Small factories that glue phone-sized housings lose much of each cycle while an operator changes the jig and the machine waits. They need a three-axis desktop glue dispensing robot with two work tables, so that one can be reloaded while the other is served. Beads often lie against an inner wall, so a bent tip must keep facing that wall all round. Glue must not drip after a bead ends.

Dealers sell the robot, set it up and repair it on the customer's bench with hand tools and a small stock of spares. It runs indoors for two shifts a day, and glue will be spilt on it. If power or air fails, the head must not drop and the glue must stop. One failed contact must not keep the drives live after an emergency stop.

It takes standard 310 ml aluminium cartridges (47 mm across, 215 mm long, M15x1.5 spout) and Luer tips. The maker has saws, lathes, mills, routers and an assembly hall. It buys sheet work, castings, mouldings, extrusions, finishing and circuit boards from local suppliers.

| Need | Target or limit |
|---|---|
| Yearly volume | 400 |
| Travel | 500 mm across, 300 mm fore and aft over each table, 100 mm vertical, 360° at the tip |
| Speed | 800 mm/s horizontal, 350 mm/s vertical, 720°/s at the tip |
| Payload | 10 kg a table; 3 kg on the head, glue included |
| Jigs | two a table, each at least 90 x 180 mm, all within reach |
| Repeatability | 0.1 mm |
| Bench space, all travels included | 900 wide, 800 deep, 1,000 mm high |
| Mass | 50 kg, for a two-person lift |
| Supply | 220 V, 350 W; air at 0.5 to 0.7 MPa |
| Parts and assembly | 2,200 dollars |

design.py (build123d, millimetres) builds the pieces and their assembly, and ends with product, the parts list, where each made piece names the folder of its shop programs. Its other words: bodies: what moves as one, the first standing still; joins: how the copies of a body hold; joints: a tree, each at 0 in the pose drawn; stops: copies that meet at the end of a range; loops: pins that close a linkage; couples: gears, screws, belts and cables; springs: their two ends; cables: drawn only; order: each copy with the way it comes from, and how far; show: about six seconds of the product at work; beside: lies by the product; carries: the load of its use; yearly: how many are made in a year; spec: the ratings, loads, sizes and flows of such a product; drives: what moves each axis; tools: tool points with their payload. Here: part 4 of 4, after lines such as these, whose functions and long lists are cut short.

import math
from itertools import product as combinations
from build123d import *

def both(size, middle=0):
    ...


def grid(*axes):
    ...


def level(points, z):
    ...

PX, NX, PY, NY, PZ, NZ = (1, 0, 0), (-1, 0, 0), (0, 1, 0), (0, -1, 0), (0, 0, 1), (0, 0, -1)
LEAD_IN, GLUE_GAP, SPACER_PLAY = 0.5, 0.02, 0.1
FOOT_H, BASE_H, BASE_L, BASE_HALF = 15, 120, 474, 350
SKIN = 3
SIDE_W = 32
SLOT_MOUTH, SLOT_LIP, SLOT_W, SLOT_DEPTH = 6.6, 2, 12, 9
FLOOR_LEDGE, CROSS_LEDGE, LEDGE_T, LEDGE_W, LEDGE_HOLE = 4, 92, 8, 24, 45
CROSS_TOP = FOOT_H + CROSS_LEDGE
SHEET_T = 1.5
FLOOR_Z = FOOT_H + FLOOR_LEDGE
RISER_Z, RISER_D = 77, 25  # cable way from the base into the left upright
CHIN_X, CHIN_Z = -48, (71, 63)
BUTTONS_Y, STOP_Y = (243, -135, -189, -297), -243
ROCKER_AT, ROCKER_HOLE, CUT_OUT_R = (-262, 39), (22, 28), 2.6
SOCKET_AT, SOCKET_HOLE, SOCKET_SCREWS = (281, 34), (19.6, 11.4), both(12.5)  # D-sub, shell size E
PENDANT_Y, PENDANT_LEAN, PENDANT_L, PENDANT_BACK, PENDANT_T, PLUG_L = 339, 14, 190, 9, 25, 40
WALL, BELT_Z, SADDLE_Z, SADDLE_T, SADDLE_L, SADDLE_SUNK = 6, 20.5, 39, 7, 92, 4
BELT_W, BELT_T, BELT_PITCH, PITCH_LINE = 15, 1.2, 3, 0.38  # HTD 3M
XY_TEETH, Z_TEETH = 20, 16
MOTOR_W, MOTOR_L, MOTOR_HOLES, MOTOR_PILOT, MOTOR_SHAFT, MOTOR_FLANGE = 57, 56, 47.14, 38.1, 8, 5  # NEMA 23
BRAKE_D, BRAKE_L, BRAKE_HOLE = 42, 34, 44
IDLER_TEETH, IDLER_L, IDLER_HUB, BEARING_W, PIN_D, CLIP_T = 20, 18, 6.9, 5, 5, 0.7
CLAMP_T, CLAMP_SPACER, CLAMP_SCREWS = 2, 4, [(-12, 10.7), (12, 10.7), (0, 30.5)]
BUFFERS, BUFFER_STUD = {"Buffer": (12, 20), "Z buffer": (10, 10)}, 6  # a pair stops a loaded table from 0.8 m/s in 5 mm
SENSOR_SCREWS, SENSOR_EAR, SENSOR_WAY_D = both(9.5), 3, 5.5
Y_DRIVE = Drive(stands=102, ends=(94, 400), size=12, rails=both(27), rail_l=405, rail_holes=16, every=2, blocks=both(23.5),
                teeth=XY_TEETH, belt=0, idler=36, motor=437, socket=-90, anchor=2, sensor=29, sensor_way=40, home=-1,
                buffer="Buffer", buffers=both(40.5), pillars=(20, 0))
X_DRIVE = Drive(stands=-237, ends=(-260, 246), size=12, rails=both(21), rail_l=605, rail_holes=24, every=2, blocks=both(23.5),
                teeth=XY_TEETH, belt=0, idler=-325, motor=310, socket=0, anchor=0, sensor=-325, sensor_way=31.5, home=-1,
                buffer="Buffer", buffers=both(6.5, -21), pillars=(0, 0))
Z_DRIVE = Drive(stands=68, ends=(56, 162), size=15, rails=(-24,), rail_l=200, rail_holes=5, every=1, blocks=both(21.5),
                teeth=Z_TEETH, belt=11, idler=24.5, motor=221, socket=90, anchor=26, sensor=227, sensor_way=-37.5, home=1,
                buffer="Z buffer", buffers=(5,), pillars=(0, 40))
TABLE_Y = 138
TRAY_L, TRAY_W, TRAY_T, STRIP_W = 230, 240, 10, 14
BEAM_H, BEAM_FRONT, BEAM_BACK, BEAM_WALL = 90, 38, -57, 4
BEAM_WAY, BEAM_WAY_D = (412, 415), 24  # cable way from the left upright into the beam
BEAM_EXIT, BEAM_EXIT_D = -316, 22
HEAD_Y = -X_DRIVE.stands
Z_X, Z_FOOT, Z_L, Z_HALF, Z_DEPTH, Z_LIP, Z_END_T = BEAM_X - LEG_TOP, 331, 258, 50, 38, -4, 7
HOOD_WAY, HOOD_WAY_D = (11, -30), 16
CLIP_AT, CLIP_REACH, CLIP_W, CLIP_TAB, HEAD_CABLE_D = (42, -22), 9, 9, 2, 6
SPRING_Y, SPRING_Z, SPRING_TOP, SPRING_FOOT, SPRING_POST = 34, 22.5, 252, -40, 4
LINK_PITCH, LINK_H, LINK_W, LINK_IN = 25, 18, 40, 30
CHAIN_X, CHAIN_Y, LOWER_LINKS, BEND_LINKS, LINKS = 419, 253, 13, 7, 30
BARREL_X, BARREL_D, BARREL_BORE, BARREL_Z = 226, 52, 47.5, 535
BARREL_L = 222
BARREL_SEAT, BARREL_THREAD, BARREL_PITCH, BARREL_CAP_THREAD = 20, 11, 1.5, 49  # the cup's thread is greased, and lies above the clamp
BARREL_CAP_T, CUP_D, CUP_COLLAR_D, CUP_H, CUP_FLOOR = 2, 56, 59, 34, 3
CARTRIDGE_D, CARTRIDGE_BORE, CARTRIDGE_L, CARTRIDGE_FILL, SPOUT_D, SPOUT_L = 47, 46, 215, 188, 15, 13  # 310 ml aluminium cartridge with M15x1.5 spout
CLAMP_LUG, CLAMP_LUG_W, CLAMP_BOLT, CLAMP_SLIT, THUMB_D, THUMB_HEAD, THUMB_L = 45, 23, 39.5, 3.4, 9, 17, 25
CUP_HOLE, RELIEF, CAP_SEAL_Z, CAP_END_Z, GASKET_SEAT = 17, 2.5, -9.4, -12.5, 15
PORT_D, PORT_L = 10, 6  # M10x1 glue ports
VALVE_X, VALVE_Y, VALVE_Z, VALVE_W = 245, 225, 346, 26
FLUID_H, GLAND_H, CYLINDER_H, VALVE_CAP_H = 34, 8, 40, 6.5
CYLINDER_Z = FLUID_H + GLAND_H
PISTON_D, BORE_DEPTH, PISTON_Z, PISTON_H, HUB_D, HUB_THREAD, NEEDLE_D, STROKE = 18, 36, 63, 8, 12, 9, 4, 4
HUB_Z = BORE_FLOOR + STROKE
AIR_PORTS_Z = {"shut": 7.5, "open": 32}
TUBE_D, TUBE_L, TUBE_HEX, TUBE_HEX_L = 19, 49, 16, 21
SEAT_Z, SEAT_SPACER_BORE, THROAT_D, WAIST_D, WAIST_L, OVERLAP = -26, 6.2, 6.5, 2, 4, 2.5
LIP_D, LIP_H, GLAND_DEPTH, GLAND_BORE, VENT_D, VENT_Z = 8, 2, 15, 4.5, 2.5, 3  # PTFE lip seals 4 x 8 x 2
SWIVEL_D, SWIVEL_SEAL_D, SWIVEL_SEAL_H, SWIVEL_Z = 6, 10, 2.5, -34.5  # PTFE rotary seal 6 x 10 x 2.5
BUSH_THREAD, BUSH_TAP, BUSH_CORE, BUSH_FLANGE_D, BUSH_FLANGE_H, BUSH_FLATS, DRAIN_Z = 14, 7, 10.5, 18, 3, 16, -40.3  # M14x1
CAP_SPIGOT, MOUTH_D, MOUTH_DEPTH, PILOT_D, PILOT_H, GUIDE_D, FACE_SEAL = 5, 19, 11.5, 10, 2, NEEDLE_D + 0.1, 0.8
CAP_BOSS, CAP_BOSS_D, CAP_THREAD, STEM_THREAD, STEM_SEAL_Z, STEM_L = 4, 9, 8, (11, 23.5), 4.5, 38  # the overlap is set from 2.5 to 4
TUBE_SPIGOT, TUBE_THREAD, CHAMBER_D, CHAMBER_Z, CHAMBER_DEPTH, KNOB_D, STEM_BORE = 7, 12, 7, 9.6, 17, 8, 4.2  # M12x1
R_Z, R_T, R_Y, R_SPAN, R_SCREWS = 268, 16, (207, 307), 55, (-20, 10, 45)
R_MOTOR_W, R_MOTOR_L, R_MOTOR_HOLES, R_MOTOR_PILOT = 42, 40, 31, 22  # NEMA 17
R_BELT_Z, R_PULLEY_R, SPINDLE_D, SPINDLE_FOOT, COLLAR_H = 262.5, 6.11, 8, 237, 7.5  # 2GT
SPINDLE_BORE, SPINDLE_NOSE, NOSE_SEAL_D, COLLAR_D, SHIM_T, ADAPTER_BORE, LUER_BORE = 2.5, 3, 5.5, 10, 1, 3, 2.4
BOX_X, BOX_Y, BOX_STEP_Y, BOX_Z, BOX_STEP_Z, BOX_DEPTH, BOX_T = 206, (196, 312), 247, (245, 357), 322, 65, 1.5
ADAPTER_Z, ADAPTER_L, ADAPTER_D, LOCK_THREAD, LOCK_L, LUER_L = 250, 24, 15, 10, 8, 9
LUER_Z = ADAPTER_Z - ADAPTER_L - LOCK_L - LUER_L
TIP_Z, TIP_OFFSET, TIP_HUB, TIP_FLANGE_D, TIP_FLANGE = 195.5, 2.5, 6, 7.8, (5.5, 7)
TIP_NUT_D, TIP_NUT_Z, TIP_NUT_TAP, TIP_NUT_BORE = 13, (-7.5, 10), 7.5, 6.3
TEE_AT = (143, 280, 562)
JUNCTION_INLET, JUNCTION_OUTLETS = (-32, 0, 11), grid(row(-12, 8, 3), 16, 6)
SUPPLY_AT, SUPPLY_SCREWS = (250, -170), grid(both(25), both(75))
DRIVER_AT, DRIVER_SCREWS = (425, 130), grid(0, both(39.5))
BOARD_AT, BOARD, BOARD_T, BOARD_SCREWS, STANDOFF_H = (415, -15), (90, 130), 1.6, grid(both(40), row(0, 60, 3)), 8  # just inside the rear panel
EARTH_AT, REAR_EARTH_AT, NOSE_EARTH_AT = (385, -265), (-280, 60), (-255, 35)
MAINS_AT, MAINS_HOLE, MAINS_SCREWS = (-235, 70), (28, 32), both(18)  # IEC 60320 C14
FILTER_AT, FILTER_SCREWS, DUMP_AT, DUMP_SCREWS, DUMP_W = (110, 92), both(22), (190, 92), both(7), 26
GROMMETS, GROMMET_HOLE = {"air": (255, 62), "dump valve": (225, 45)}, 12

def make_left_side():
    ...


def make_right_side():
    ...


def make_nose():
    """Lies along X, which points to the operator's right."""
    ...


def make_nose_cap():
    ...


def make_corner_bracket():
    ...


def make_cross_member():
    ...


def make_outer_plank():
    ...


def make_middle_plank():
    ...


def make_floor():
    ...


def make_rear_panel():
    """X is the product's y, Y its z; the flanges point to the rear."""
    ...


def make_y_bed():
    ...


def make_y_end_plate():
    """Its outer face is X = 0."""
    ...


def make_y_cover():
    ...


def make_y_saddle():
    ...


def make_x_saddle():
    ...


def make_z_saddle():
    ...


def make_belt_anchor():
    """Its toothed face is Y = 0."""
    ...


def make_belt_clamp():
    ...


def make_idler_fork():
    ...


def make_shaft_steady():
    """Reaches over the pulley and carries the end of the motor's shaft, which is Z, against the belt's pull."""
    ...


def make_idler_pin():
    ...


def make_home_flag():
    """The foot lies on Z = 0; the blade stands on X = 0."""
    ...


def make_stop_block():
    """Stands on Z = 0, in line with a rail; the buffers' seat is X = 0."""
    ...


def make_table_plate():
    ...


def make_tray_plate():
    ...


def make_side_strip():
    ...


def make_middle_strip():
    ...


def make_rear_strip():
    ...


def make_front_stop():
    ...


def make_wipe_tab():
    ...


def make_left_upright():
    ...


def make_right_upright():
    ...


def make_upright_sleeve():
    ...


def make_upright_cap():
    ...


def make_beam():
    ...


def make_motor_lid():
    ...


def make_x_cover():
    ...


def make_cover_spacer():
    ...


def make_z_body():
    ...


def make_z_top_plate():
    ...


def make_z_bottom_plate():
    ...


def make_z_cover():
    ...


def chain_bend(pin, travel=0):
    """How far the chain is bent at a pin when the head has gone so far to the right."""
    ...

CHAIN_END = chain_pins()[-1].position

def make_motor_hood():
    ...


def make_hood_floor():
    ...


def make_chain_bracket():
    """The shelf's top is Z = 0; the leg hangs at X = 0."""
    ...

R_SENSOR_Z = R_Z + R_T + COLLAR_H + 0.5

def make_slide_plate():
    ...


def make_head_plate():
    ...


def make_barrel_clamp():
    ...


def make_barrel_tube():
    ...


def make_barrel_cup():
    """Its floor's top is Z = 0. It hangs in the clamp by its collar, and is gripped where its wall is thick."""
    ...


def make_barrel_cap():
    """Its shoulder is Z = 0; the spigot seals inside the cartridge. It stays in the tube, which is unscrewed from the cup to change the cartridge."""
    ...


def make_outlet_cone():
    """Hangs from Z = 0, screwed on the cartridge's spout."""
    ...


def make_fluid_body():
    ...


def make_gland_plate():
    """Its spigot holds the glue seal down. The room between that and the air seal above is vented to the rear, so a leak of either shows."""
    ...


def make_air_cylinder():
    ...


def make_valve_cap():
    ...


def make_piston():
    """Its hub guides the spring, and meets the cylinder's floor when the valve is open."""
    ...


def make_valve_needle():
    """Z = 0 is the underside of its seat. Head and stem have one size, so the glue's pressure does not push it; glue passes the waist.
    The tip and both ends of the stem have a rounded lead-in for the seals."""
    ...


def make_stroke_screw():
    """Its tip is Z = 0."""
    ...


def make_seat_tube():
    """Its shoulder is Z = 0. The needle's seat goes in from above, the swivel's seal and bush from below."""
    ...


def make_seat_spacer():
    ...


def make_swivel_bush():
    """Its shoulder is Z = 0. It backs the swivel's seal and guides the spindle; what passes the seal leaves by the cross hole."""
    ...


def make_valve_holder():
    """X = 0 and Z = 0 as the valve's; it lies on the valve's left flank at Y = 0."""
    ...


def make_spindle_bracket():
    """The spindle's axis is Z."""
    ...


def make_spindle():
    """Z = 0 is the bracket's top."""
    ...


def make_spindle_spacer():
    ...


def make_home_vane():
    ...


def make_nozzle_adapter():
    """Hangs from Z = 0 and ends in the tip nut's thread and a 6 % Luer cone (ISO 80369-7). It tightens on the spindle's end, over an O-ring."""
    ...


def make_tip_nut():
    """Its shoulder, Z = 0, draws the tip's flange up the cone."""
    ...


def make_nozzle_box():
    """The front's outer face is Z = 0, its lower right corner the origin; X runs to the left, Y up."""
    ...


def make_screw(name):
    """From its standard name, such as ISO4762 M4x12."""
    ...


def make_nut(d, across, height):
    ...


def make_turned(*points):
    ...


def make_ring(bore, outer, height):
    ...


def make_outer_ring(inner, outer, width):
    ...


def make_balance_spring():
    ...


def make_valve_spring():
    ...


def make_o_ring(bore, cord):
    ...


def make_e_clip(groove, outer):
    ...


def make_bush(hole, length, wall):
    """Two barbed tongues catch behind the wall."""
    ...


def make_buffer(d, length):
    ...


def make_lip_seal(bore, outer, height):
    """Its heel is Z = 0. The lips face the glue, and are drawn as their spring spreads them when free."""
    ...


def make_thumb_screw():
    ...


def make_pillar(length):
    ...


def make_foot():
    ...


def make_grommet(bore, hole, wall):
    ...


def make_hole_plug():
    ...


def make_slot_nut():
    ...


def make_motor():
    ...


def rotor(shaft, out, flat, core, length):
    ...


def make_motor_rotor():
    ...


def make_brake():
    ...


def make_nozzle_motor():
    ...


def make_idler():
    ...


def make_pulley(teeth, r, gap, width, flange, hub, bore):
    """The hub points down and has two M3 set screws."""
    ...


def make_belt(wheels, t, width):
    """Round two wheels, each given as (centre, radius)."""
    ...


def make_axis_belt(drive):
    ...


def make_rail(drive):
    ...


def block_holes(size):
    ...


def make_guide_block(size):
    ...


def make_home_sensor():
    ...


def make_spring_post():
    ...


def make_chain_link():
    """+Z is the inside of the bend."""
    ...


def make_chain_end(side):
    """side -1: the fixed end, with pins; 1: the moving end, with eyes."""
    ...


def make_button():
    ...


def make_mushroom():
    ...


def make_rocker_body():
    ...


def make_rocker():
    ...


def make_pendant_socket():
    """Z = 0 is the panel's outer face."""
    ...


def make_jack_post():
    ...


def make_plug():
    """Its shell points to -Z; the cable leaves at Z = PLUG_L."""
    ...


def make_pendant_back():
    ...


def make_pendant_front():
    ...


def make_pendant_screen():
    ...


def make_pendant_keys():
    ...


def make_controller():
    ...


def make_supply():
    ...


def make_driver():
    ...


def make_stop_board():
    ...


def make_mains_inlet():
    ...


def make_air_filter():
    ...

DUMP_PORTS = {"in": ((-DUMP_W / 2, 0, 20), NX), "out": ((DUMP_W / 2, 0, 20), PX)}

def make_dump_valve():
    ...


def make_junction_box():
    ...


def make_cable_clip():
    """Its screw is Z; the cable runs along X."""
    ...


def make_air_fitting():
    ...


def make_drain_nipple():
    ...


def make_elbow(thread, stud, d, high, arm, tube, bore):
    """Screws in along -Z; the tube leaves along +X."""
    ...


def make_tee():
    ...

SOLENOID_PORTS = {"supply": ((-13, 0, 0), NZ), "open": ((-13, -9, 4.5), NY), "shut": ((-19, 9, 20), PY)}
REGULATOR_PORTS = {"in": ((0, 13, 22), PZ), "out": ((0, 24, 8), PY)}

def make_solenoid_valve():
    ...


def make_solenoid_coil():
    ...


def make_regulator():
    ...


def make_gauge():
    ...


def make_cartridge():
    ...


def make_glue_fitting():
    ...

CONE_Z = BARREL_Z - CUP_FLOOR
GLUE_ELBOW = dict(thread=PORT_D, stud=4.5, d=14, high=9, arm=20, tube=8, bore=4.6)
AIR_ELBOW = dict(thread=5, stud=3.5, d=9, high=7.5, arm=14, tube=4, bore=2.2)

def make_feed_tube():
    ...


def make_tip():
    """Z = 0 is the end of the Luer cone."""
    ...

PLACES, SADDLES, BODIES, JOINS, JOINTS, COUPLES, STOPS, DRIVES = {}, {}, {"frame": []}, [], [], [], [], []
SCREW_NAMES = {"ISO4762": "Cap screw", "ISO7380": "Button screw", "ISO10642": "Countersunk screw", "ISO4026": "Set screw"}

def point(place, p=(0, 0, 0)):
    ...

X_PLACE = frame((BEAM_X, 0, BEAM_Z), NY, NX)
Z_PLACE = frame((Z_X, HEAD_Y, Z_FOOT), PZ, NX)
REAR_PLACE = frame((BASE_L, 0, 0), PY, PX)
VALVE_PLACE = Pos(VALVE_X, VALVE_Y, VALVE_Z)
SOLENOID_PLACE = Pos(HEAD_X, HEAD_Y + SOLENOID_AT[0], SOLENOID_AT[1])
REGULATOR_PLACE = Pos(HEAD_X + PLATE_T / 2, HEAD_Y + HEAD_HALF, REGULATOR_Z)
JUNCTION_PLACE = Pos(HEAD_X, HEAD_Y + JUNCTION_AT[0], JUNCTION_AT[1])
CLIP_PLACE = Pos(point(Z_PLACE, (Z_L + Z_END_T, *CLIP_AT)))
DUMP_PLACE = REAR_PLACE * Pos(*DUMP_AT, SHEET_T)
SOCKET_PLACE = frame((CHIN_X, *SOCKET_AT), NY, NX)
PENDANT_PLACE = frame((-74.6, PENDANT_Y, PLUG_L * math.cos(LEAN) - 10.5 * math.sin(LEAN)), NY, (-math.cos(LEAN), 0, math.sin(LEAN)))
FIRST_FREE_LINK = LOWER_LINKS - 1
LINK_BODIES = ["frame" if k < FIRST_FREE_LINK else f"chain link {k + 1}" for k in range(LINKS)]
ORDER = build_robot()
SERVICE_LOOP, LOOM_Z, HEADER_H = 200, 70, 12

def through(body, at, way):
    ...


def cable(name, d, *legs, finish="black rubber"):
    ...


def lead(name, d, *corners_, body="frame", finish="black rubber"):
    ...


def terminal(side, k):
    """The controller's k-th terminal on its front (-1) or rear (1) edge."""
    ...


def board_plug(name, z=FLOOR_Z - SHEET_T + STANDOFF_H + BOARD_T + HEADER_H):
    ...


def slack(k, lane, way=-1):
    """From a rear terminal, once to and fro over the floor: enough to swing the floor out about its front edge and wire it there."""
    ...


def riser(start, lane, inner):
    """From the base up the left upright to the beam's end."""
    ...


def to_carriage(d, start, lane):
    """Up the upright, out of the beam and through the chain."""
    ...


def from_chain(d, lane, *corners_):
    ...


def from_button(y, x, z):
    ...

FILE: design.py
def base_wiring():
    rear, front = lambda k: terminal(1, k), lambda k: terminal(-1, k)
    supply = lambda dx: (SUPPLY_AT[0] + dx, SUPPLY_AT[1] + 107.5, FLOOR_Z + 14)
    driver = lambda dy, out=0: (DRIVER_AT[0] - 28 - out, DRIVER_AT[1] + dy, FLOOR_Z + 11)
    inlet = lambda dy, dz: (BASE_L - 36.5, MAINS_AT[0] + dy, MAINS_AT[1] + dz)
    rocker = lambda dy: (CHIN_X + 18, ROCKER_AT[0] + dy, ROCKER_AT[1] + 14)
    lug = lambda dy: (EARTH_AT[0], EARTH_AT[1] + dy, FLOOR_Z + 1.6)
    plug = lambda name, z: [board_plug(name, z), board_plug(name)]
    coil = point(DUMP_PLACE, (11, GROMMETS["dump valve"][1] - DUMP_AT[1], 20))
    cables = [
        lead("mains to rocker, live and neutral", 5, inlet(0, 0), (330, -235, 62), (60, -263, 72), (-30, -263, 72), rocker(-1)),
        lead("rocker to supply, live and neutral", 5, rocker(6), (-30, -256, 72), (50, -256, 66), (330, -100, 58), (330, -40, 33), (290, -40, 33), supply(40)),
        lead("earth to stud", 2.5, inlet(-8, -10), (410, -243, 60), (410, -290, 30), (385, -290, 20.6), lug(-5), finish="green plastic"),
        lead("earth to rear panel", 2.5, inlet(-11, -4), (420, -246, 66), (420, -280, 90), (BASE_L - 1.6, -280, 90), (BASE_L - 1.6, REAR_EARTH_AT[0], REAR_EARTH_AT[1] + 5), finish="green plastic"),
        lead("stud to nose", 2.5, (EARTH_AT[0] - 5, *lug(0)[1:]), (345, -284, 20.6), (60, -284, 20.6), (25, -230, NOSE_EARTH_AT[1]), (1.6, -230, NOSE_EARTH_AT[1]),
             (1.6, NOSE_EARTH_AT[0] + 5, NOSE_EARTH_AT[1]), finish="green plastic"),
        lead("stud to supply", 2.5, lug(5), (385, -235, 20.6), (345, -70, 24), (345, -33, 24), (275, -33, 33), supply(25), finish="green plastic"),
        lead("24 V to stop board", 6, supply(-35), (215, -26, 33), (290, -26, 48), (350, -50, 56), *plug("supply", 64), finish="red plastic"),
        lead("drive power", 6, front(0), (148, front(0)[1], 45), (148, 20, 52), (300, 20, 52), *plug("drives", 66), finish="red plastic"),
        lead("nozzle drive power", 3, driver(-25), driver(-25, 22), (375, 70, 50), *plug("nozzle drive", 54), finish="red plastic"),
        lead("logic power and stop signals", 4, rear(0), (340, rear(0)[1], 45), *plug("logic", 58)),
        lead("stop button", 4, *from_button(STOP_Y, 45, 58), (45, -12, 58), (330, -12, 62), *plug("stop", 64)),
        lead("reset button", 3, *from_button(BUTTONS_Y[2], 34, 64), (34, -5, 64), (380, -5, 64), *plug("reset", 64)),
        *[lead(f"{name} button", 3, *from_button(y, x, z), (x, front(k)[1], z), (140, front(k)[1], 60), (158, front(k)[1], 45), front(k))
          for name, y, x, z, k in (("left start", BUTTONS_Y[0], 40, 62, 12), ("purge", BUTTONS_Y[1], 54, 68, 3), ("right start", BUTTONS_Y[3], 56, 50, 4))],
        lead("pendant socket", 4, (CHIN_X + 14, *SOCKET_AT), (-18, 281, 34), (-18, 261, 66), (60, 236, 66), (150, front(15)[1], 45), front(15)),
        cable("pendant", 5.5, [through("frame", point(SOCKET_PLACE, (0, 0, 4 + PLUG_L)), NX), through("frame", (-146, 286, 8), (-1, 0.2, -0.4)), through("frame", (-170, 311, 3), PY),
                               through("frame", (-145, 336, 3), PX), through("frame", point(PENDANT_PLACE, (0, 3 - PLUG_L, 19.5)), PX)], finish="#f08c14 plastic"),
        lead("step signals for R", 3, rear(5), (360, rear(5)[1], 47), driver(0, 18), driver(0)),
        lead("R phases to the head cable", 3, driver(25), driver(25, 25), (372, rear(14)[1], 30), (325, rear(14)[1], 30), (300, rear(14)[1], 45)),
        lead("dump valve", 3, *slack(4, 7)[:-1], (362, GROMMETS["dump valve"][0], LOOM_Z), (440, *GROMMETS["dump valve"]), (coil[0], *GROMMETS["dump valve"]), coil),
        lead("filter to dump valve", 4, point(REAR_PLACE, (FILTER_AT[0] + 30, FILTER_AT[1], SHEET_T + 20)), point(DUMP_PLACE, (-DUMP_W / 2 - 12, 0, 20)), finish="clear"),
        lead("X motor", 5, *riser(slack(10, 2), -3, 5), (409, 330, 410), (409, 280, 405), (422, -200, 415), point(X_PLACE, (X_DRIVE.motor - MOTOR_W / 2 - 7, 0, -24))),
        lead("X sensor", 3, *riser(slack(11, 3), 3, 5), (415, 338, 410), (440, 338, 425), (436, 328, 446.5), (406, 328, 446.5),
             (400, -X_DRIVE.sensor, 446.5), (380, -X_DRIVE.sensor, 446.5), (369, -X_DRIVE.sensor, 442.7))]
    for name, y, loop, sensor in (("Y1", TABLE_Y, slack(9, 1), 10), ("Y2", -TABLE_Y, slack(2, 0, 1), 2)):
        hole, socket = y + Y_DRIVE.sensor_way, y + MOTOR_W / 2 + 7
        cables += [lead(f"{name} motor", 5, *loop[:-1], (loop[-1][0], socket + 40, LOOM_Z), (Y_DRIVE.motor, socket + 40, LOOM_Z), (Y_DRIVE.motor, socket, CROSS_TOP - 24)),
                   lead(f"{name} sensor", 3, front(sensor), (64, front(sensor)[1], 42), *([(64, hole, 42)] if y < 0 else []), (Y_DRIVE.sensor, hole, 88),
                        (Y_DRIVE.sensor, hole, 130), (Y_DRIVE.sensor, y + Y_DRIVE.rails[1] + 6.7, 138))]
    return cables


def head_wiring():
    top, tee, z_home, inlet_z = CHAIN_END.Z, Vector(TEE_AT), Z_FOOT + Z_DRIVE.sensor, BARREL_Z + BARREL_L + BARREL_CAP_T + 12
    brake, air = point(Z_PLACE, (Z_DRIVE.motor, Z_DRIVE.belt + BRAKE_D / 2, -75)), point(DUMP_PLACE, (DUMP_W / 2 + 12, 0, 20))
    drain = point(PLACES["Drain nipple"][0], (0, 0, 7))
    clip = lambda x: (x, *point(CLIP_PLACE, (0, CLIP_REACH, HEAD_CABLE_D / 2 + 1))[1:])
    outlet = lambda k, out: [point(JUNCTION_PLACE * Pos(0, y, 0), JUNCTION_OUTLETS[k]) for y in (0, out)]
    port = lambda name: through("head", point(VALVE_PLACE, (-14, 20.5, CYLINDER_Z + AIR_PORTS_Z[name])), PX)
    tube = lambda name, *legs: cable(name, 4, *legs, finish="clear")
    return [
        cable("Z motor", 5, to_carriage(5, slack(12, 4), -6.7),
              from_chain(5, -6.7, (412.3, 279, top), (412.3, 279, 527), (417, 209, 527), (385, 209, 527), (364, 211, 548))),
        lead("Z brake", 2, (brake[0], 279, brake[2] + 9), (brake[0], 279, brake[2]), brake, body="carriage"),
        cable("Z sensor", 3, to_carriage(3, slack(13, 5), 7.9),
              from_chain(3, 7.9, (426.9, 274, top), (426.9, 274, 522), (411, 204, 522), (385, 204, 522),
                         (350, 199.5, z_home), (322, 199.5, z_home), (311, 206.3, z_home))),
        cable("head cable", HEAD_CABLE_D, to_carriage(HEAD_CABLE_D, slack(14, 6), -1), from_chain(HEAD_CABLE_D, -1, (418, 250, top), clip(418), clip(350)),
              [through("head", (215, 310, 590), (-1, 0, -0.25)), through("head", (185, 292, 570), (0, -0.6, -0.8)), through("head", point(JUNCTION_PLACE, JUNCTION_INLET), PX)]),
        lead("solenoid", 2.5, *outlet(0, 13), (222, 311, 527), point(SOLENOID_PLACE, (-42, 14, 75)), body="head"),
        lead("nozzle motor", 4, *outlet(1, 24), (252, 322, 450), (292, 305, 400), (292, 305, 348), (245, 291.5, 348), (245, 291.5, R_Z + R_T + R_MOTOR_L + 5), body="head"),
        lead("nozzle sensor", 2.5, *outlet(2, 36), (260, 334, 450), (288, 298, 400), (288, 298, 340), (262, 298, 340), (262, 253, 340), (262, 253, 308),
             (267, VALVE_Y, 308), (267, VALVE_Y, R_SENSOR_Z + 6.7), body="head"),
        lead("drain of the swivel", 3, drain, (214, *drain[1:]), (214, 202, 303), (214, 202, BOX_Z[0] + BOX_T), body="head", finish="clear"),
        tube("air supply", to_carriage(4, [air, (air[0], GROMMETS["air"][0], air[2]), (air[0], *GROMMETS["air"])], 4.2),
             from_chain(4, 4.2, (423.2, 266, top), (423.2, 309, 590), (345, 309, 594)), [through("head", (185, 288, 611), NX), through("head", tee + Vector(0, 0, 17), NZ)]),
        tube("air to regulator", [through("head", tee + Vector(17, 0, 0), PX), through("head", (240, 304, 580), PX), through("head", point(REGULATOR_PLACE, (0, 13, 34)), NZ)]),
        tube("air to barrel", [through("head", point(REGULATOR_PLACE, (0, 31.5, 22)), PZ), through("head", (232, 275, 700), (-0.1, -0.1, 1)), through("head", (226, 269, inlet_z - 3), PZ),
                               through("head", (BARREL_X, HEAD_Y + 14, inlet_z + 14), NY), through("head", (BARREL_X, HEAD_Y, inlet_z), NZ)]),
        tube("air to solenoid", [through("head", tee - Vector(0, 0, 17), NZ), through("head", (178, 276, 490), (1, 0, -1)), through("head", point(SOLENOID_PLACE, (-27, 0, -7.5)), PX)]),
        tube("air to shut", [through("head", point(SOLENOID_PLACE, (-19, 16.5, 34)), PZ), through("head", (234, 294, 545), (-0.2, 0, 1)), through("head", (205, 290, 577), (-1, 0, -0.2)),
                             through("head", (163, 286, 520), NZ), through("head", (185, 262, 440), (0.6, -0.4, -1)), port("shut")]),
        tube("air to open", [through("head", point(SOLENOID_PLACE, (-27, -16.5, 4.5)), NX), through("head", (215, 250, 438), NZ), port("open")])]


# ---- The work cycle: a closed bead on each table

CROSSING, BEAD_W = 300, 35


def roll(x, seconds, **others):
    """X runs to x, and the chain rolls with it."""
    rolled = [k for n in range(CROSSING // (2 * LINK_PITCH)) for k in (LOWER_LINKS + n, LOWER_LINKS + BEND_LINKS + n)] + [FIRST_FREE_LINK]
    pins = {f"chain pin {k + 1}": round(chain_bend(k, x) - chain_bend(k), 3) for k in rolled}
    return [{"move": {"X": x, **pins, **others}, "seconds": seconds, "steady": True}]


def cross(start, end):
    """In steps of two chain links, each of which rolls the chain on by one."""
    step = 2 * LINK_PITCH * (1 if end > start else -1)
    return [moved for x in range(start + step, end + step, step) for moved in roll(x, 0.12)]


def move(seconds, **joints):
    return [{"move": joints, "seconds": seconds}]


def bead(table, x, width):
    return (move(0.3, Z=-6) + move(0.1, valve=STROKE) + move(0.6, **{table: 220}) + roll(x + width, 0.3, R=90) + move(0.6, **{table: 70})
            + roll(x, 0.3, R=-90) + move(0.1, valve=0) + move(0.3, Z=60))


SHOW = (move(0.3, Z=60, R=-90) + move(0.3, Y1=70) + bead("Y1", 0, BEAD_W) + cross(0, CROSSING) + move(0.4, Y1=0, Y2=70) + bead("Y2", CROSSING, -BEAD_W)
        + move(0.3, Y2=0, R=0) + cross(CROSSING, 0) + move(0.3, Z=0))


def copies(name, piece):
    return [at * piece for at in PLACES[name]]


def screws(name):
    kind, size = name.rsplit(" ", 1)
    return copies(name, make_screw(next(f"{standard} {size}" for standard, word in SCREW_NAMES.items() if word == kind)))


if __name__ == "__main__":
    assembly = Compound(children=[
        *copies("Right side", make_right_side()),  # Right side
        *copies("Corner bracket", make_corner_bracket()),  # Corner bracket
        *copies("Nose", make_nose()),  # Nose
        *copies("Button", make_button()),  # Button
        *copies("Button nut", make_nut(19, 22, 3)),  # Button nut
        *copies("Stop switch", make_turned((0, 11), (12, 11), (12.5, 0), (11, 0), (11, -16), (10, -16), (10, -26), (0, -26))),  # Stop switch
        *copies("Stop mushroom", make_mushroom()),  # Stop mushroom
        *copies("Stop nut", make_nut(22, 26, 3)),  # Stop nut
        *copies("Rocker body", make_rocker_body()),  # Rocker body
        *copies("Rocker", make_rocker()),  # Rocker
        *copies("Pendant socket", make_pendant_socket()),  # Pendant socket
        *copies("Jack post", make_jack_post()),  # Jack post
        *copies("Toothed washer", make_ring(4.3, 8, 0.5)),  # Toothed washer
        *copies("Earth lug", make_ring(4.3, 10, 1.6)),  # Earth lug
        *copies("Left side", make_left_side()),  # Left side
        *copies("Nose cap", make_nose_cap()),  # Nose cap
        *copies("Cross member", make_cross_member()),  # Cross member
        *copies("Riser bush", make_bush(RISER_D, SIDE_W + SKIN, SKIN)),  # Riser bush
        *copies("Y bed", make_y_bed()),  # Y bed
        *copies("Sensor grommet", make_grommet(3.2, SENSOR_WAY_D, WALL)),  # Sensor grommet
        *copies("Y rail", make_rail(Y_DRIVE)),  # Y rail
        *copies("Guide block 12", make_guide_block(12)),  # Guide block 12
        *copies("Idler", make_idler()),  # Idler
        *copies("Idler bearing inner", make_ring(PIN_D, IDLER_HUB, IDLER_L)),  # Idler bearing inner
        *copies("Idler fork", make_idler_fork()),  # Idler fork
        *copies("Idler pin", make_idler_pin()),  # Idler pin
        *copies("Idler clip", make_e_clip(4, 9)),  # Idler clip
        *copies("Y belt", make_axis_belt(Y_DRIVE)),  # Y belt
        *copies("Belt anchor", make_belt_anchor()),  # Belt anchor
        *copies("Clamp spacer", make_ring(3.2, 4.5, CLAMP_SPACER)),  # Clamp spacer
        *copies("Belt clamp", make_belt_clamp()),  # Belt clamp
        *copies("Home sensor", make_home_sensor()),  # Home sensor
        *copies("Motor", make_motor()),  # Motor
        *copies("Motor rotor", make_motor_rotor()),  # Motor rotor
        *copies("Pulley", make_pulley(XY_TEETH, X_DRIVE.radius, 1.9, BELT_W + 2, 22, 15, MOTOR_SHAFT)),  # Pulley
        *copies("Shaft steady", make_shaft_steady()),  # Shaft steady
        *copies("Shaft bearing outer", make_outer_ring(10.6, 16, 5)),  # Shaft bearing outer
        *copies("Shaft bearing inner", make_ring(8, 10.6, 5)),  # Shaft bearing inner
        *copies("Y saddle", make_y_saddle()),  # Y saddle
        *copies("Home flag", make_home_flag()),  # Home flag
        *copies("Y end plate", make_y_end_plate()),  # Y end plate
        *copies("Pillar 20", make_pillar(20)),  # Pillar 20
        *copies("Buffer", make_buffer(*BUFFERS["Buffer"])),  # Buffer
        *copies("Y cover", make_y_cover()),  # Y cover
        *copies("Middle plank", make_middle_plank()),  # Middle plank
        *copies("Outer plank", make_outer_plank()),  # Outer plank
        *copies("Beam", make_beam()),  # Beam
        *copies("X rail", make_rail(X_DRIVE)),  # X rail
        *copies("X belt", make_axis_belt(X_DRIVE)),  # X belt
        *copies("X saddle", make_x_saddle()),  # X saddle
        *copies("Stop block", make_stop_block()),  # Stop block
        *copies("Beam bush", make_bush(BEAM_EXIT_D, 10, BEAM_WALL)),  # Beam bush
        *copies("Motor lid", make_motor_lid()),  # Motor lid
        *copies("Slot nut", make_slot_nut()),  # Slot nut
        *copies("Right upright", make_right_upright()),  # Right upright
        *copies("Upright sleeve", make_upright_sleeve()),  # Upright sleeve
        *copies("Hole plug", make_hole_plug()),  # Hole plug
        *copies("Upright cap", make_upright_cap()),  # Upright cap
        *copies("Left upright", make_left_upright()),  # Left upright
        *copies("Upright bush", make_bush(BEAM_WAY_D, 7, SKIN)),  # Upright bush
        *copies("Cover spacer", make_cover_spacer()),  # Cover spacer
        *copies("X cover", make_x_cover()),  # X cover
        *copies("Z body", make_z_body()),  # Z body
        *copies("Z rail", make_rail(Z_DRIVE)),  # Z rail
        *copies("Guide block 15", make_guide_block(15)),  # Guide block 15
        *copies("Z belt", make_axis_belt(Z_DRIVE)),  # Z belt
        *copies("Z brake", make_brake()),  # Z brake
        *copies("Z motor", make_motor()),  # Z motor
        *copies("Z motor rotor", make_motor_rotor()),  # Z motor rotor
        *copies("Z pulley", make_pulley(Z_TEETH, Z_DRIVE.radius, 1.9, BELT_W + 2, 18, 15, MOTOR_SHAFT)),  # Z pulley
        *copies("Z saddle", make_z_saddle()),  # Z saddle
        *copies("Spring post", make_spring_post()),  # Spring post
        *copies("Z bottom plate", make_z_bottom_plate()),  # Z bottom plate
        *copies("Z top plate", make_z_top_plate()),  # Z top plate
        *copies("Pillar 40", make_pillar(40)),  # Pillar 40
        *copies("Z buffer", make_buffer(*BUFFERS["Z buffer"])),  # Z buffer
        *copies("Motor hood", make_motor_hood()),  # Motor hood
        *copies("Hood bush", make_bush(HOOD_WAY_D, 8, SKIN)),  # Hood bush
        *copies("Hood floor", make_hood_floor()),  # Hood floor
        *copies("Balance spring", make_balance_spring()),  # Balance spring
        *copies("Z cover", make_z_cover()),  # Z cover
        *copies("Chain bracket", make_chain_bracket()),  # Chain bracket
        *copies("Clinch nut", make_turned((1.5, -0.9), (2.1, -0.9), (2.1, 0), (3.15, 0), (3.15, 1.5), (1.5, 1.5))),  # Clinch nut
        *copies("Chain fixed end", make_chain_end(-1)),  # Chain fixed end

        *copies("Chain link", make_chain_link()),  # Chain link
        *copies("Chain moving end", make_chain_end(1)),  # Chain moving end
        *copies("Cable clip", make_cable_clip()),  # Cable clip
        *copies("Slide plate", make_slide_plate()),  # Slide plate
        *copies("Spindle bracket", make_spindle_bracket()),  # Spindle bracket
        *copies("Spindle bearing outer", make_outer_ring(10.6, 16, 5)),  # Spindle bearing outer
        *copies("Spindle bearing inner", make_ring(8, 10.6, 5)),  # Spindle bearing inner
        *copies("Spindle spacer", make_spindle_spacer()),  # Spindle spacer
        *copies("Spindle", make_spindle()),  # Spindle
        *copies("Spindle shim", make_ring(SPINDLE_D + SPACER_PLAY, 10, SHIM_T)),  # Spindle shim
        *copies("Home vane", make_home_vane()),  # Home vane
        *copies("Swivel seal", make_lip_seal(SWIVEL_D, SWIVEL_SEAL_D, SWIVEL_SEAL_H)),  # Swivel seal
        *copies("Spindle pulley", make_pulley(20, R_PULLEY_R, 1.2, 7, 16, 15, SPINDLE_D)),  # Spindle pulley
        *copies("Nozzle motor", make_nozzle_motor()),  # Nozzle motor
        *copies("Nozzle motor rotor", rotor(5, 24, 24, 22, R_MOTOR_L)),  # Nozzle motor rotor
        *copies("Nozzle motor pulley", make_pulley(20, R_PULLEY_R, 1.2, 7, 16, 15, 5)),  # Nozzle motor pulley
        *copies("Nozzle belt", make_belt([(centre, R_PULLEY_R) for centre in grid(both(R_SPAN / 2), 0)], 0.7, 6)),  # Nozzle belt
        *copies("Nozzle adapter", make_nozzle_adapter()),  # Nozzle adapter
        *copies("Nose seal", make_o_ring(3.5, 1)),  # Nose seal
        *copies("Tip", make_tip()),  # Tip
        *copies("Tip nut", make_tip_nut()),  # Tip nut
        *copies("Fluid body", make_fluid_body()),  # Fluid body
        *copies("Seat seal", make_o_ring(12.5, 1)),  # Seat seal
        *copies("Seat tube", make_seat_tube()),  # Seat tube
        *copies("Needle seal", make_lip_seal(NEEDLE_D, LIP_D, LIP_H)),  # Needle seal
        *copies("Seat spacer", make_seat_spacer()),  # Seat spacer
        *copies("Swivel bush", make_swivel_bush()),  # Swivel bush
        *copies("Drain nipple", make_drain_nipple()),  # Drain nipple
        *copies("Gland plate", make_gland_plate()),  # Gland plate
        *copies("Rod seal", make_o_ring(4, 1.5)),  # Rod seal
        *copies("Air cylinder", make_air_cylinder()),  # Air cylinder
        *copies("Valve needle", make_valve_needle()),  # Valve needle
        *copies("Piston", make_piston()),  # Piston
        *copies("Piston seal", make_o_ring(15.5, 1.5)),  # Piston seal
        *copies("Valve spring", make_valve_spring()),  # Valve spring
        *copies("Valve cap", make_valve_cap()),  # Valve cap
        *copies("Spigot seal", make_o_ring(16.5, 1.5)),  # Spigot seal
        *copies("Stroke screw", make_stroke_screw()),  # Stroke screw
        *copies("Lock nut", make_nut(6, 10, 3)),  # Lock nut
        *copies("Stem seal", make_o_ring(2.5, 1)),  # Stem seal
        *copies("Valve holder", make_valve_holder()),  # Valve holder
        *copies("Air elbow", make_elbow(**AIR_ELBOW)),  # Air elbow
        *copies("Glue elbow", make_elbow(**GLUE_ELBOW)),  # Glue elbow
        *copies("Nozzle box", make_nozzle_box()),  # Nozzle box
        *copies("Head plate", make_head_plate()),  # Head plate
        *copies("Barrel clamp", make_barrel_clamp()),  # Barrel clamp
        *copies("Solenoid valve", make_solenoid_valve()),  # Solenoid valve
        *copies("Solenoid coil", make_solenoid_coil()),  # Solenoid coil
        *copies("Junction box", make_junction_box()),  # Junction box
        *copies("Regulator", make_regulator()),  # Regulator
        *copies("Gauge", make_gauge()),  # Gauge
        *copies("Air fitting", make_air_fitting()),  # Air fitting
        *copies("Feed tube", make_feed_tube()),  # Feed tube
        *copies("Barrel cup", make_barrel_cup()),  # Barrel cup
        *copies("Barrel tube", make_barrel_tube()),  # Barrel tube
        *copies("Cartridge", make_cartridge()),  # Cartridge
        *copies("Cartridge piston", make_turned((0, 0), (CARTRIDGE_BORE / 2, 0), (CARTRIDGE_BORE / 2, 14), (21.3, 14), (21.3, 1.5), (0, 1.5))),  # Cartridge piston
        *copies("Outlet cone", make_outlet_cone()),  # Outlet cone
        *copies("Spout gasket", make_ring(8, 13, 3.5)),  # Spout gasket
        *copies("Glue fitting", make_glue_fitting()),  # Glue fitting
        *copies("Barrel cap", make_barrel_cap()),  # Barrel cap
        *copies("Cap seal", make_o_ring(42, 2)),  # Cap seal
        *copies("Thumb screw", make_thumb_screw()),  # Thumb screw
        *copies("Air tee", make_tee()),  # Air tee
        *copies("Floor", make_floor()),  # Floor
        *copies("Standoff", make_ring(3, 4.2, STANDOFF_H)),  # Standoff
        *copies("Earth stud", make_turned((0, 0), (2, 0), (2, 11.5), (1.55, 12), (0, 12))),  # Earth stud
        *copies("Nut M4", make_nut(4, 7, 3.2)),  # Nut M4
        *copies("Controller", make_controller()),  # Controller
        *copies("Nozzle driver", make_driver()),  # Nozzle driver
        *copies("Power supply", make_supply()),  # Power supply
        *copies("Stop board", make_stop_board()),  # Stop board
        *copies("Foot", make_foot()),  # Foot
        *copies("Rear panel", make_rear_panel()),  # Rear panel
        *copies("Mains inlet", make_mains_inlet()),  # Mains inlet
        *copies("Nut M3", make_nut(3, 5.5, 2.4)),  # Nut M3
        *copies("Air filter", make_air_filter()),  # Air filter
        *copies("Dump valve", make_dump_valve()),  # Dump valve
        *copies("Grommet", make_grommet(5, GROMMET_HOLE, SHEET_T)),  # Grommet
        *copies("Table plate", make_table_plate()),  # Table plate
        *copies("Tray plate", make_tray_plate()),  # Tray plate
        *copies("Side strip", make_side_strip()),  # Side strip
        *copies("Middle strip", make_middle_strip()),  # Middle strip
        *copies("Rear strip", make_rear_strip()),  # Rear strip
        *copies("Front stop", make_front_stop()),  # Front stop
        *copies("Wipe tab", make_wipe_tab()),  # Wipe tab
        *copies("Cable plug", make_plug()),  # Cable plug
        *copies("Pendant back", make_pendant_back()),  # Pendant back
        *copies("Pendant front", make_pendant_front()),  # Pendant front
        *copies("Pendant screen", make_pendant_screen()),  # Pendant screen
        *copies("Pendant keys", make_pendant_keys()),  # Pendant keys
        *screws("Button screw M3x12"),  # Button screw M3x12
        *screws("Button screw M3x6"),  # Button screw M3x6
        *screws("Button screw M3x8"),  # Button screw M3x8
        *screws("Button screw M4x16"),  # Button screw M4x16
        *screws("Button screw M4x45"),  # Button screw M4x45
        *screws("Button screw M4x6"),  # Button screw M4x6
        *screws("Button screw M4x8"),  # Button screw M4x8
        *screws("Button screw M5x12"),  # Button screw M5x12
        *screws("Cap screw M3x10"),  # Cap screw M3x10
        *screws("Cap screw M3x12"),  # Cap screw M3x12
        *screws("Cap screw M3x16"),  # Cap screw M3x16
        *screws("Cap screw M3x30"),  # Cap screw M3x30
        *screws("Cap screw M3x55"),  # Cap screw M3x55
        *screws("Cap screw M3x6"),  # Cap screw M3x6
        *screws("Cap screw M4x10"),  # Cap screw M4x10
        *screws("Cap screw M4x12"),  # Cap screw M4x12
        *screws("Cap screw M4x16"),  # Cap screw M4x16
        *screws("Cap screw M4x20"),  # Cap screw M4x20
        *screws("Cap screw M4x30"),  # Cap screw M4x30
        *screws("Cap screw M4x8"),  # Cap screw M4x8
        *screws("Cap screw M5x10"),  # Cap screw M5x10
        *screws("Cap screw M5x16"),  # Cap screw M5x16
        *screws("Cap screw M6x10"),  # Cap screw M6x10
        *screws("Cap screw M6x20"),  # Cap screw M6x20
        *screws("Countersunk screw M3x16"),  # Countersunk screw M3x16
        *screws("Countersunk screw M3x8"),  # Countersunk screw M3x8
        *screws("Countersunk screw M4x16"),  # Countersunk screw M4x16
        *screws("Countersunk screw M5x16"),  # Countersunk screw M5x16
        *screws("Set screw M3x4"),  # Set screw M3x4
    ])


def threads(male, d, pitch, points, way, length):
    return [{"male": male, "d": d, "pitch": pitch, "from": list(p), "to": list(Vector(p) + Vector(way) * length)} for p in points]


def axial(male, d, pitch, z0, z1):
    return threads(male, d, pitch, [(0, 0, z0)], PZ, z1 - z0)


def port_threads(ports):
    return [t for at, way in ports.values() for t in threads(False, 5, 0.8, [at], way, -4.5)]


def bought(name, material, finish, grams=None, tapped=None, **more):
    return {"bought": name, "material": material, "finish": finish, **({"grams": grams} if grams else {}), **({"threads": tapped} if tapped else {}), **more}


SILVER, ORANGE, BLACK, STEEL = "#d9dad8 anodised aluminium", "#f08c14 plastic", "black plastic", "stainless steel"
MADE = {
    ("aluminium 6063-T6", SILVER): ["Left side", "Right side", "Nose", "Corner bracket", "Cross member", "Outer plank", "Middle plank", "Y bed", "Y cover",
                                    "Left upright", "Right upright", "Beam", "X cover", "Cover spacer", "Z body", "Z cover", "Motor hood"],
    ("aluminium 6061-T6", SILVER): ["Y end plate", "Y saddle", "X saddle", "Z saddle", "Belt anchor", "Idler fork", "Shaft steady", "Stop block", "Table plate",
                                    "Z top plate", "Z bottom plate", "Slide plate", "Head plate", "Barrel clamp", "Valve holder", "Spindle bracket", "Upright sleeve"],
    ("aluminium 6061-T6", "#0c0c0e anodised aluminium"): ["Barrel tube", "Barrel cup", "Barrel cap"],
    ("aluminium 6061-T6", "#f58a0a anodised aluminium"): ["Gland plate", "Air cylinder", "Valve cap"],
    ("aluminium 5052-H32", SILVER): ["Nose cap", "Upright cap", "Motor lid", "Hood floor"],
    ("steel DC01", "zinc steel"): ["Floor", "Rear panel", "Chain bracket", "Belt clamp", "Home flag", "Home vane"],
    ("steel DC01", "white paint"): ["Nozzle box"],
    ("phenolic laminate", "#e88a0c plastic"): ["Tray plate", "Side strip", "Middle strip", "Rear strip", "Front stop", "Wipe tab"],
    ("stainless steel 303", STEEL): ["Idler pin", "Spindle spacer", "Outlet cone", "Fluid body", "Piston", "Valve needle", "Stroke screw", "Seat tube", "Seat spacer",
                                     "Spindle", "Nozzle adapter", "Tip nut"],
    ("acetal (POM)", "white plastic"): ["Swivel bush"],
    ("spring steel", "steel"): ["Balance spring", "Valve spring"],
    ("FR4", "green plastic"): ["Stop board"]}
PIECES = {name: {"folder": name.lower().replace(" ", "_"), "material": material, "finish": finish} for (material, finish), names in MADE.items() for name in names}
for name, planned in {
        "Barrel tube": axial(True, BARREL_D, BARREL_PITCH, BARREL_SEAT, BARREL_SEAT + BARREL_THREAD) + axial(False, BARREL_CAP_THREAD, 1, BARREL_L, BARREL_L - 10),
        "Barrel cup": axial(False, BARREL_D, BARREL_PITCH, CUP_H - CUP_FLOOR, BARREL_SEAT + RELIEF),
        "Barrel cap": axial(True, BARREL_CAP_THREAD, 1, -2, CARTRIDGE_L - BARREL_L + 0.5) + axial(False, 5, 0.8, BARREL_CAP_T, BARREL_CAP_T - 7),
        "Seat tube": axial(True, TUBE_THREAD, 1, 1.6, TUBE_SPIGOT) + axial(False, BUSH_THREAD, 1, -TUBE_L, BUSH_TAP - TUBE_L),
        "Fluid body": axial(False, TUBE_THREAD, 1, FACE_SEAL, TUBE_SPIGOT + 1), "Swivel bush": axial(True, BUSH_THREAD, 1, 1.6, BUSH_TAP - 1),
        "Stroke screw": axial(True, 6, 1, *STEM_THREAD), "Valve cap": axial(False, 6, 1, VALVE_CAP_H, VALVE_CAP_H - CAP_THREAD),
        "Valve needle": axial(True, 3, 0.5, HUB_Z - SEAT_Z + 1.3, HUB_Z - SEAT_Z + 7.5), "Piston": axial(False, 3, 0.5, HUB_Z - PISTON_Z, HUB_Z - PISTON_Z + HUB_THREAD),
        "Spindle": axial(True, SPINDLE_D, 1, SPINDLE_FOOT + SPINDLE_NOSE - R_Z - R_T, ADAPTER_Z + 1 - R_Z - R_T),
        "Nozzle adapter": axial(False, SPINDLE_D, 1, 0, -11) + axial(True, LOCK_THREAD, 1, -ADAPTER_L - 1.6, -ADAPTER_L - LOCK_L),
        "Tip nut": axial(False, LOCK_THREAD, 1, TIP_NUT_Z[1], TIP_NUT_Z[1] - TIP_NUT_TAP)}.items():
    PIECES[name]["threads"] = planned

STEPPER, SMALL_STEPPER = "stepper motor NEMA 23, 56 long, shaft 8 x 37, 1.2 N m, 2.8 A", "stepper motor NEMA 17, 40 long, 0.4 N m, 1.5 A"
BRAKED_STEPPER = STEPPER + ", with spring-applied brake 34 long, 1 N m, 24 V 5 W"
IDLER = "toothed idler HTD 3M, 20 teeth, on two ball bearings, bore 5"
CHAIN, PENDANT = "drag chain 15 x 30 R55", "teach pendant with screen and keypad"
STOP_BUTTON, ROCKER = "emergency stop button 22 mm, short one-piece body, 2 NC, 24 V 3 A", "rocker switch KCD4, two poles, 250 V 16 A"
SOLENOID, REGULATOR, CARTRIDGE = "solenoid valve 5/2, M5, 24 V 2.5 W", "miniature relieving air regulator M5 with backflow valve and gauge, 0.5 MPa", "glue cartridge 310 ml"
PIECES |= {name: {"bought": f"{standard} {name.split()[-1]}", "finish": STEEL} for standard, word in SCREW_NAMES.items() for name in PLACES if name.startswith(word)}
PIECES |= {name: {"bought": standard} for name, standard in {
    "Nut M3": "ISO4032 M3", "Nut M4": "ISO4032 M4", "Lock nut": "ISO4035 M6", "Clinch nut": "CLINCH M3", "Standoff": "STANDOFF M3x8", "Earth stud": "STUD M4x12",
    "Idler clip": "DIN6799 4", "Shaft bearing inner": "BEARING 688", "Shaft bearing outer": "BEARING 688",
    "Spindle bearing inner": "BEARING 688", "Spindle bearing outer": "BEARING 688", "Rod seal": "ORING 4x1.5", "Piston seal": "ORING 15.5x1.5",
    "Stem seal": "ORING 2.5x1", "Spigot seal": "ORING 16.5x1.5", "Cap seal": "ORING 42x2",
    "Seat seal": "ORING 12.5x1", "Nose seal": "ORING 3.5x1"}.items()}
PIECES |= {
    "Motor": bought(STEPPER, "steel", "black paint", 520), "Motor rotor": bought(STEPPER, "steel", STEEL, 200),
    "Z motor": bought(BRAKED_STEPPER, "steel", "black paint", 520), "Z motor rotor": bought(BRAKED_STEPPER, "steel", STEEL, 200),
    "Z brake": bought(BRAKED_STEPPER, "steel", "black paint", 260),
    "Idler": bought(IDLER, "aluminium", "aluminium"), "Idler bearing inner": bought(IDLER, "steel", STEEL),
    "Nozzle motor": bought(SMALL_STEPPER, "steel", "black paint", 220, threads(False, 3, 0.5, grid(both(R_MOTOR_HOLES / 2), both(R_MOTOR_HOLES / 2), 0), NZ, 4.5)),
    "Nozzle motor rotor": bought(SMALL_STEPPER, "steel", STEEL, 60),
    **{name: bought(f"timing pulley {kind}", "aluminium", "aluminium", tapped=[t for way in (PX, PY) for t in threads(False, 3, 0.5, [Vector(way) * 7.5 + Vector(0, 0, z)], way, -5.5)])
       for name, kind, z in (("Pulley", "HTD 3M, 20 teeth, bore 8", -13), ("Z pulley", "HTD 3M, 16 teeth, bore 8", -13),
                             ("Nozzle motor pulley", "2GT, 20 teeth, bore 5", -8), ("Spindle pulley", "2GT, 20 teeth, bore 8", -8))},
    **{f"{axis} belt": bought("timing belt HTD 3M, 15 wide, steel cord", "rubber", "black rubber") for axis in "XYZ"},
    "Nozzle belt": bought("timing belt 150-2GT, 6 wide", "rubber", "black rubber"),
    **{f"{axis} rail": bought(f"linear guide MGN{size}C", "steel", STEEL) for axis, size in zip("XYZ", (12, 12, 15))},
    **{f"Guide block {size}": bought(f"linear guide MGN{size}C", "steel", STEEL, grams, threads(False, 3, 0.5, block_holes(size), NZ, 3.8)) for size, grams in ((12, 34), (15, 59))},
    **{name: bought(f"polyurethane buffer {d} x {length}, 90 Shore A, with M4 stud", "rubber", "black rubber", tapped=axial(True, 4, 0.7, 0, -BUFFER_STUD))
       for name, (d, length) in BUFFERS.items()},
    **{f"Pillar {n}": bought(f"hexagon pillar M4x{n}, male and female", "steel", "zinc steel", tapped=axial(True, 4, 0.7, 0, -BUFFER_STUD) + axial(False, 4, 0.7, n, n - 7))
       for n in Y_DRIVE.pillars + Z_DRIVE.pillars if n},
    "Clamp spacer": bought("spacer sleeve 3.2 x 4.5 x 4", "brass", "brass"),
    "Spindle shim": bought("shim ring 8 x 10 x 1", "stainless steel", STEEL),
    "Spout gasket": bought("flat gasket 13 x 8 x 3.5", "rubber FKM", "black rubber"),
    "Needle seal": bought("spring-energised PTFE rod seal 4 x 8 x 2", "PTFE", "white plastic", flexible=True),
    "Swivel seal": bought("spring-energised PTFE rotary seal 6 x 10 x 2.5", "PTFE", "white plastic", flexible=True),
    "Drain nipple": bought("barbed nipple M3 for 3 mm tube", "brass", "chrome", tapped=axial(True, 3, 0.5, 0, -2.5)),
    "Thumb screw": bought("knurled thumb screw M5x25", "stainless steel", STEEL, tapped=axial(True, 5, 0.8, 0, -THUMB_L)),
    "Cable clip": bought("P-clip for 6 mm cable", "PA6", BLACK),
    "Junction box": bought("junction box, one keyed M12 socket of 12 poles to three M8 sockets", "PBT", BLACK, 30),
    "Home sensor": bought("slotted optical sensor 24 V NPN", "PBT", BLACK, 4),
    "Spring post": bought("spring anchor post M4", "steel", STEEL, tapped=axial(True, 4, 0.7, 0, -5.5)),
    "Slot nut": bought("slot nut M6", "steel", "zinc steel", tapped=axial(False, 6, 1, -SLOT_LIP, -SLOT_LIP - 6)),
    **{f"{name} bush": bought(f"snap bush {d}", "PA6", BLACK) for name, d in (("Hood", HOOD_WAY_D), ("Beam", BEAM_EXIT_D), ("Upright", BEAM_WAY_D), ("Riser", RISER_D))},
    "Hole plug": bought("hole plug 12", "LDPE", BLACK),
    "Foot": bought("rubber foot 30 with M8 stud", "rubber", "black rubber", 25, axial(True, 8, 1.25, 0, LEDGE_T)),
    "Chain link": bought(CHAIN, "PA6", BLACK), "Chain fixed end": bought(CHAIN, "PA6", BLACK), "Chain moving end": bought(CHAIN, "PA6", BLACK),
    "Button": bought("metal push button 19 mm, changeover, 24 V 2 A", "stainless steel", "chrome", 18, axial(True, 19, 1, 0, -18)),
    "Button nut": bought("panel nut M19x1", "brass", "chrome", tapped=axial(False, 19, 1, 0, 3)),
    "Stop switch": bought(STOP_BUTTON, "PA6", "yellow plastic", 25, axial(True, 22, 1, 0, -16)), "Stop mushroom": bought(STOP_BUTTON, "PC", "#c8101c plastic", 8),
    "Stop nut": bought("panel nut M22x1", "PA6", BLACK, tapped=axial(False, 22, 1, 0, 3)),
    "Rocker body": bought(ROCKER, "PA6", BLACK, 12), "Rocker": bought(ROCKER, "PC", "#a80c14 plastic", 2),
    "Pendant socket": bought("D-sub socket DE-15", "steel", STEEL, 8, threads(False, 3, 0.5, grid(SOCKET_SCREWS, 0, -SKIN), NZ, 3)),
    "Jack post": bought("D-sub jack post M3", "brass", "chrome", tapped=axial(True, 3, 0.5, 0, -7)),
    "Cable plug": bought("moulded D-sub plug DE-15", "PVC", ORANGE, 20),
    "Pendant back": bought(PENDANT, "ABS", ORANGE, 110), "Pendant front": bought(PENDANT, "ABS", BLACK, 190),
    "Pendant screen": bought(PENDANT, "glass", "#4c5058 plastic"), "Pendant keys": bought(PENDANT, "PET", "#c9d8e4 plastic", 10),
    "Controller": bought("dispensing controller with four stepper drives, 24 V, 3 A a phase", "steel", "dark grey paint", 950),
    "Power supply": bought("enclosed power supply 220 V to 24 V 350 W with fan", "aluminium", "aluminium", 760, threads(False, 4, 0.7, level(SUPPLY_SCREWS, 0), PZ, 6)),
    "Nozzle driver": bought("microstep driver 24 V 2 A", "aluminium", "black paint", 100),
    "Mains inlet": bought("IEC C14 inlet with filter and fuse, 250 V 4 A", "PA6", BLACK, 55),
    "Toothed washer": bought("toothed lock washer DIN 6798 A 4.3", "spring steel", "zinc steel"),
    "Earth lug": bought("double ring terminal M4", "copper", "zinc steel"),
    "Air filter": bought("air filter regulator with gauge, 1 MPa", "aluminium", "light grey paint", 170, threads(False, 4, 0.7, grid(FILTER_SCREWS, 0, 0), PZ, 5)),
    "Dump valve": bought("solenoid valve 3/2, normally closed, M5, with silencer, 24 V 3 W", "aluminium", "black paint", 120,
                         port_threads(DUMP_PORTS) + threads(False, 4, 0.7, grid(DUMP_SCREWS, 0, 0), PZ, 6)),
    "Grommet": bought("grommet 12 x 1.5", "rubber", "black rubber"), "Sensor grommet": bought("grommet 5.5 x 6", "rubber", "black rubber"),
    "Solenoid valve": bought(SOLENOID, "aluminium", "white paint", 55, port_threads(SOLENOID_PORTS)), "Solenoid coil": bought(SOLENOID, "PA6", BLACK, 50),
    "Regulator": bought(REGULATOR, "aluminium", "aluminium", 60, port_threads(REGULATOR_PORTS)), "Gauge": bought(REGULATOR, "steel", "black paint", 35),
    "Air fitting": bought("push-in fitting M5 for 4 mm tube", "brass", "chrome", tapped=axial(True, 5, 0.8, 0, -3.5)),
    "Air elbow": bought("push-in swivel elbow M5 for 4 mm tube", "PBT", BLACK, 4, axial(True, 5, 0.8, 0, -3.5)),
    "Air tee": bought("push-in tee for 4 mm tube", "PBT", BLACK, 5),
    "Glue fitting": bought("push-in fitting M10x1 with sealed thread for 8 mm tube", "brass", "brass", tapped=axial(True, PORT_D, 1, 0, PORT_L)),
    "Glue elbow": bought("push-in swivel elbow M10x1 with sealed thread for 8 mm tube", "PBT", "#2846e0 plastic", 12, axial(True, PORT_D, 1, 0, -GLUE_ELBOW["stud"])),
    "Feed tube": bought("polyurethane tube 8 x 5", "TPU", "#4a72b4 plastic"),
    "Cartridge": bought(CARTRIDGE, "aluminium", "aluminium", tapped=axial(True, SPOUT_D, 1.5, -CUP_FLOOR, 1 - CUP_FLOOR - SPOUT_L)),  # its 330 g of glue count as payload
    "Cartridge piston": bought(CARTRIDGE, "HDPE", "white plastic"),
    "Tip": bought("bent Luer dispensing tip, 16 gauge", "stainless steel", STEEL)}

product = {
    "name": "Dual-table benchtop glue dispensing robot",
    "yearly": 400,
    "pieces": PIECES,
    "bodies": BODIES,
    "joins": JOINS,
    "joints": JOINTS,
    "stops": STOPS,
    "couples": COUPLES,
    "drives": DRIVES,
    "loops": [{"between": [LINK_BODIES[-1], "carriage"], "at": list(CHAIN_END), "axis": PX}],
    "springs": [{"copy": "Balance spring-1", "from": ["carriage", point(Z_PLACE, (SPRING_TOP - SPRING_POST / 2, SPRING_Y, SPRING_Z))],
                 "to": ["head", point(PLACES["Balance spring"][0])]},
                {"copy": "Valve spring-1", "from": ["head", point(PLACES["Valve spring"][0])], "to": ["needle", point(PLACES["Piston"][0])]}],
    "tools": [{"on": "Tip-1", "at": [VALVE_X + TIP_OFFSET, VALVE_Y, TIP_Z], "payload_kg": 3},
              *[{"on": f"Tray plate-{k + 1}", "at": point(at, (0, 0, TRAY_T)), "payload_kg": 10} for k, at in enumerate(PLACES["Tray plate"])]],
    "carries": [{"on": [f"Tray plate-{k}"], "newtons": 100} for k in (1, 2)],
    # 220 V, 2 A: fused and filtered inlet, two-pole rocker, power supply. Earth: from the inlet to a stud in the rear panel, one in the floor, and the supply.
    # 24 V, 14.6 A from the supply to the stop board, which splits it behind two plug-in fuses:
    #   logic, 0.6 A, always on: controller, pendant, start and purge buttons, five home sensors (controller inputs; cables "... sensor", "... button").
    #   drives, 11.7 A with all axes at their ratings, through two 16 A relays in series, each dropped by its own contact of the stop button:
    #     X, Y1, Y2 and Z motors, 2.8 A a phase, from the controller's four drives (cables "... motor");
    #     Z brake, 0.2 A, from a controller output by two more cores of "Z motor": it lifts once the motor holds, and falls in on a stop or power loss;
    #     nozzle motor, 1.5 A a phase, from its own driver, and the solenoid, 0.1 A, from a controller output ("head cable", plugged into the junction box);
    #     dump valve, 0.13 A, from a controller output.
    #   The controller reads both stop contacts itself. A welded relay or a stuck reset button keeps the drives from starting again.
    # Air, 0.5 to 0.7 MPa: rear filter, dump valve, chain, tee; one branch through the regulator to the barrel, one through the solenoid to the valve's piston.
    # A stop, power loss or the pendant's key for a cartridge change drops the dump valve: the barrel vents, the regulator stays set, and the spring shuts the valve.
    "cables": base_wiring() + head_wiring(),
    "order": ORDER,
    "show": SHOW,
    "beside": ["Pendant back-1", "Pendant front-1", "Pendant screen-1", "Pendant keys-1", "Cable plug-2"],  # propped against the nose, and held by hand in use
    "spec": {"grams": 45000,
             "volts": 220, "watts": 350, "loads": [{"in": "Barrel tube-1", "bar": 7}, {"in": "Air cylinder-1", "bar": 7}],
             "flows": [{"of": "glue", "bar": 5, "in": [BARREL_X, HEAD_Y, CONE_Z - 20], "out": [VALVE_X, VALVE_Y, LUER_Z + 4],
                        "open": {"valve": STROKE}, "shut": {"valve": 0}, "bore": 1}]}}
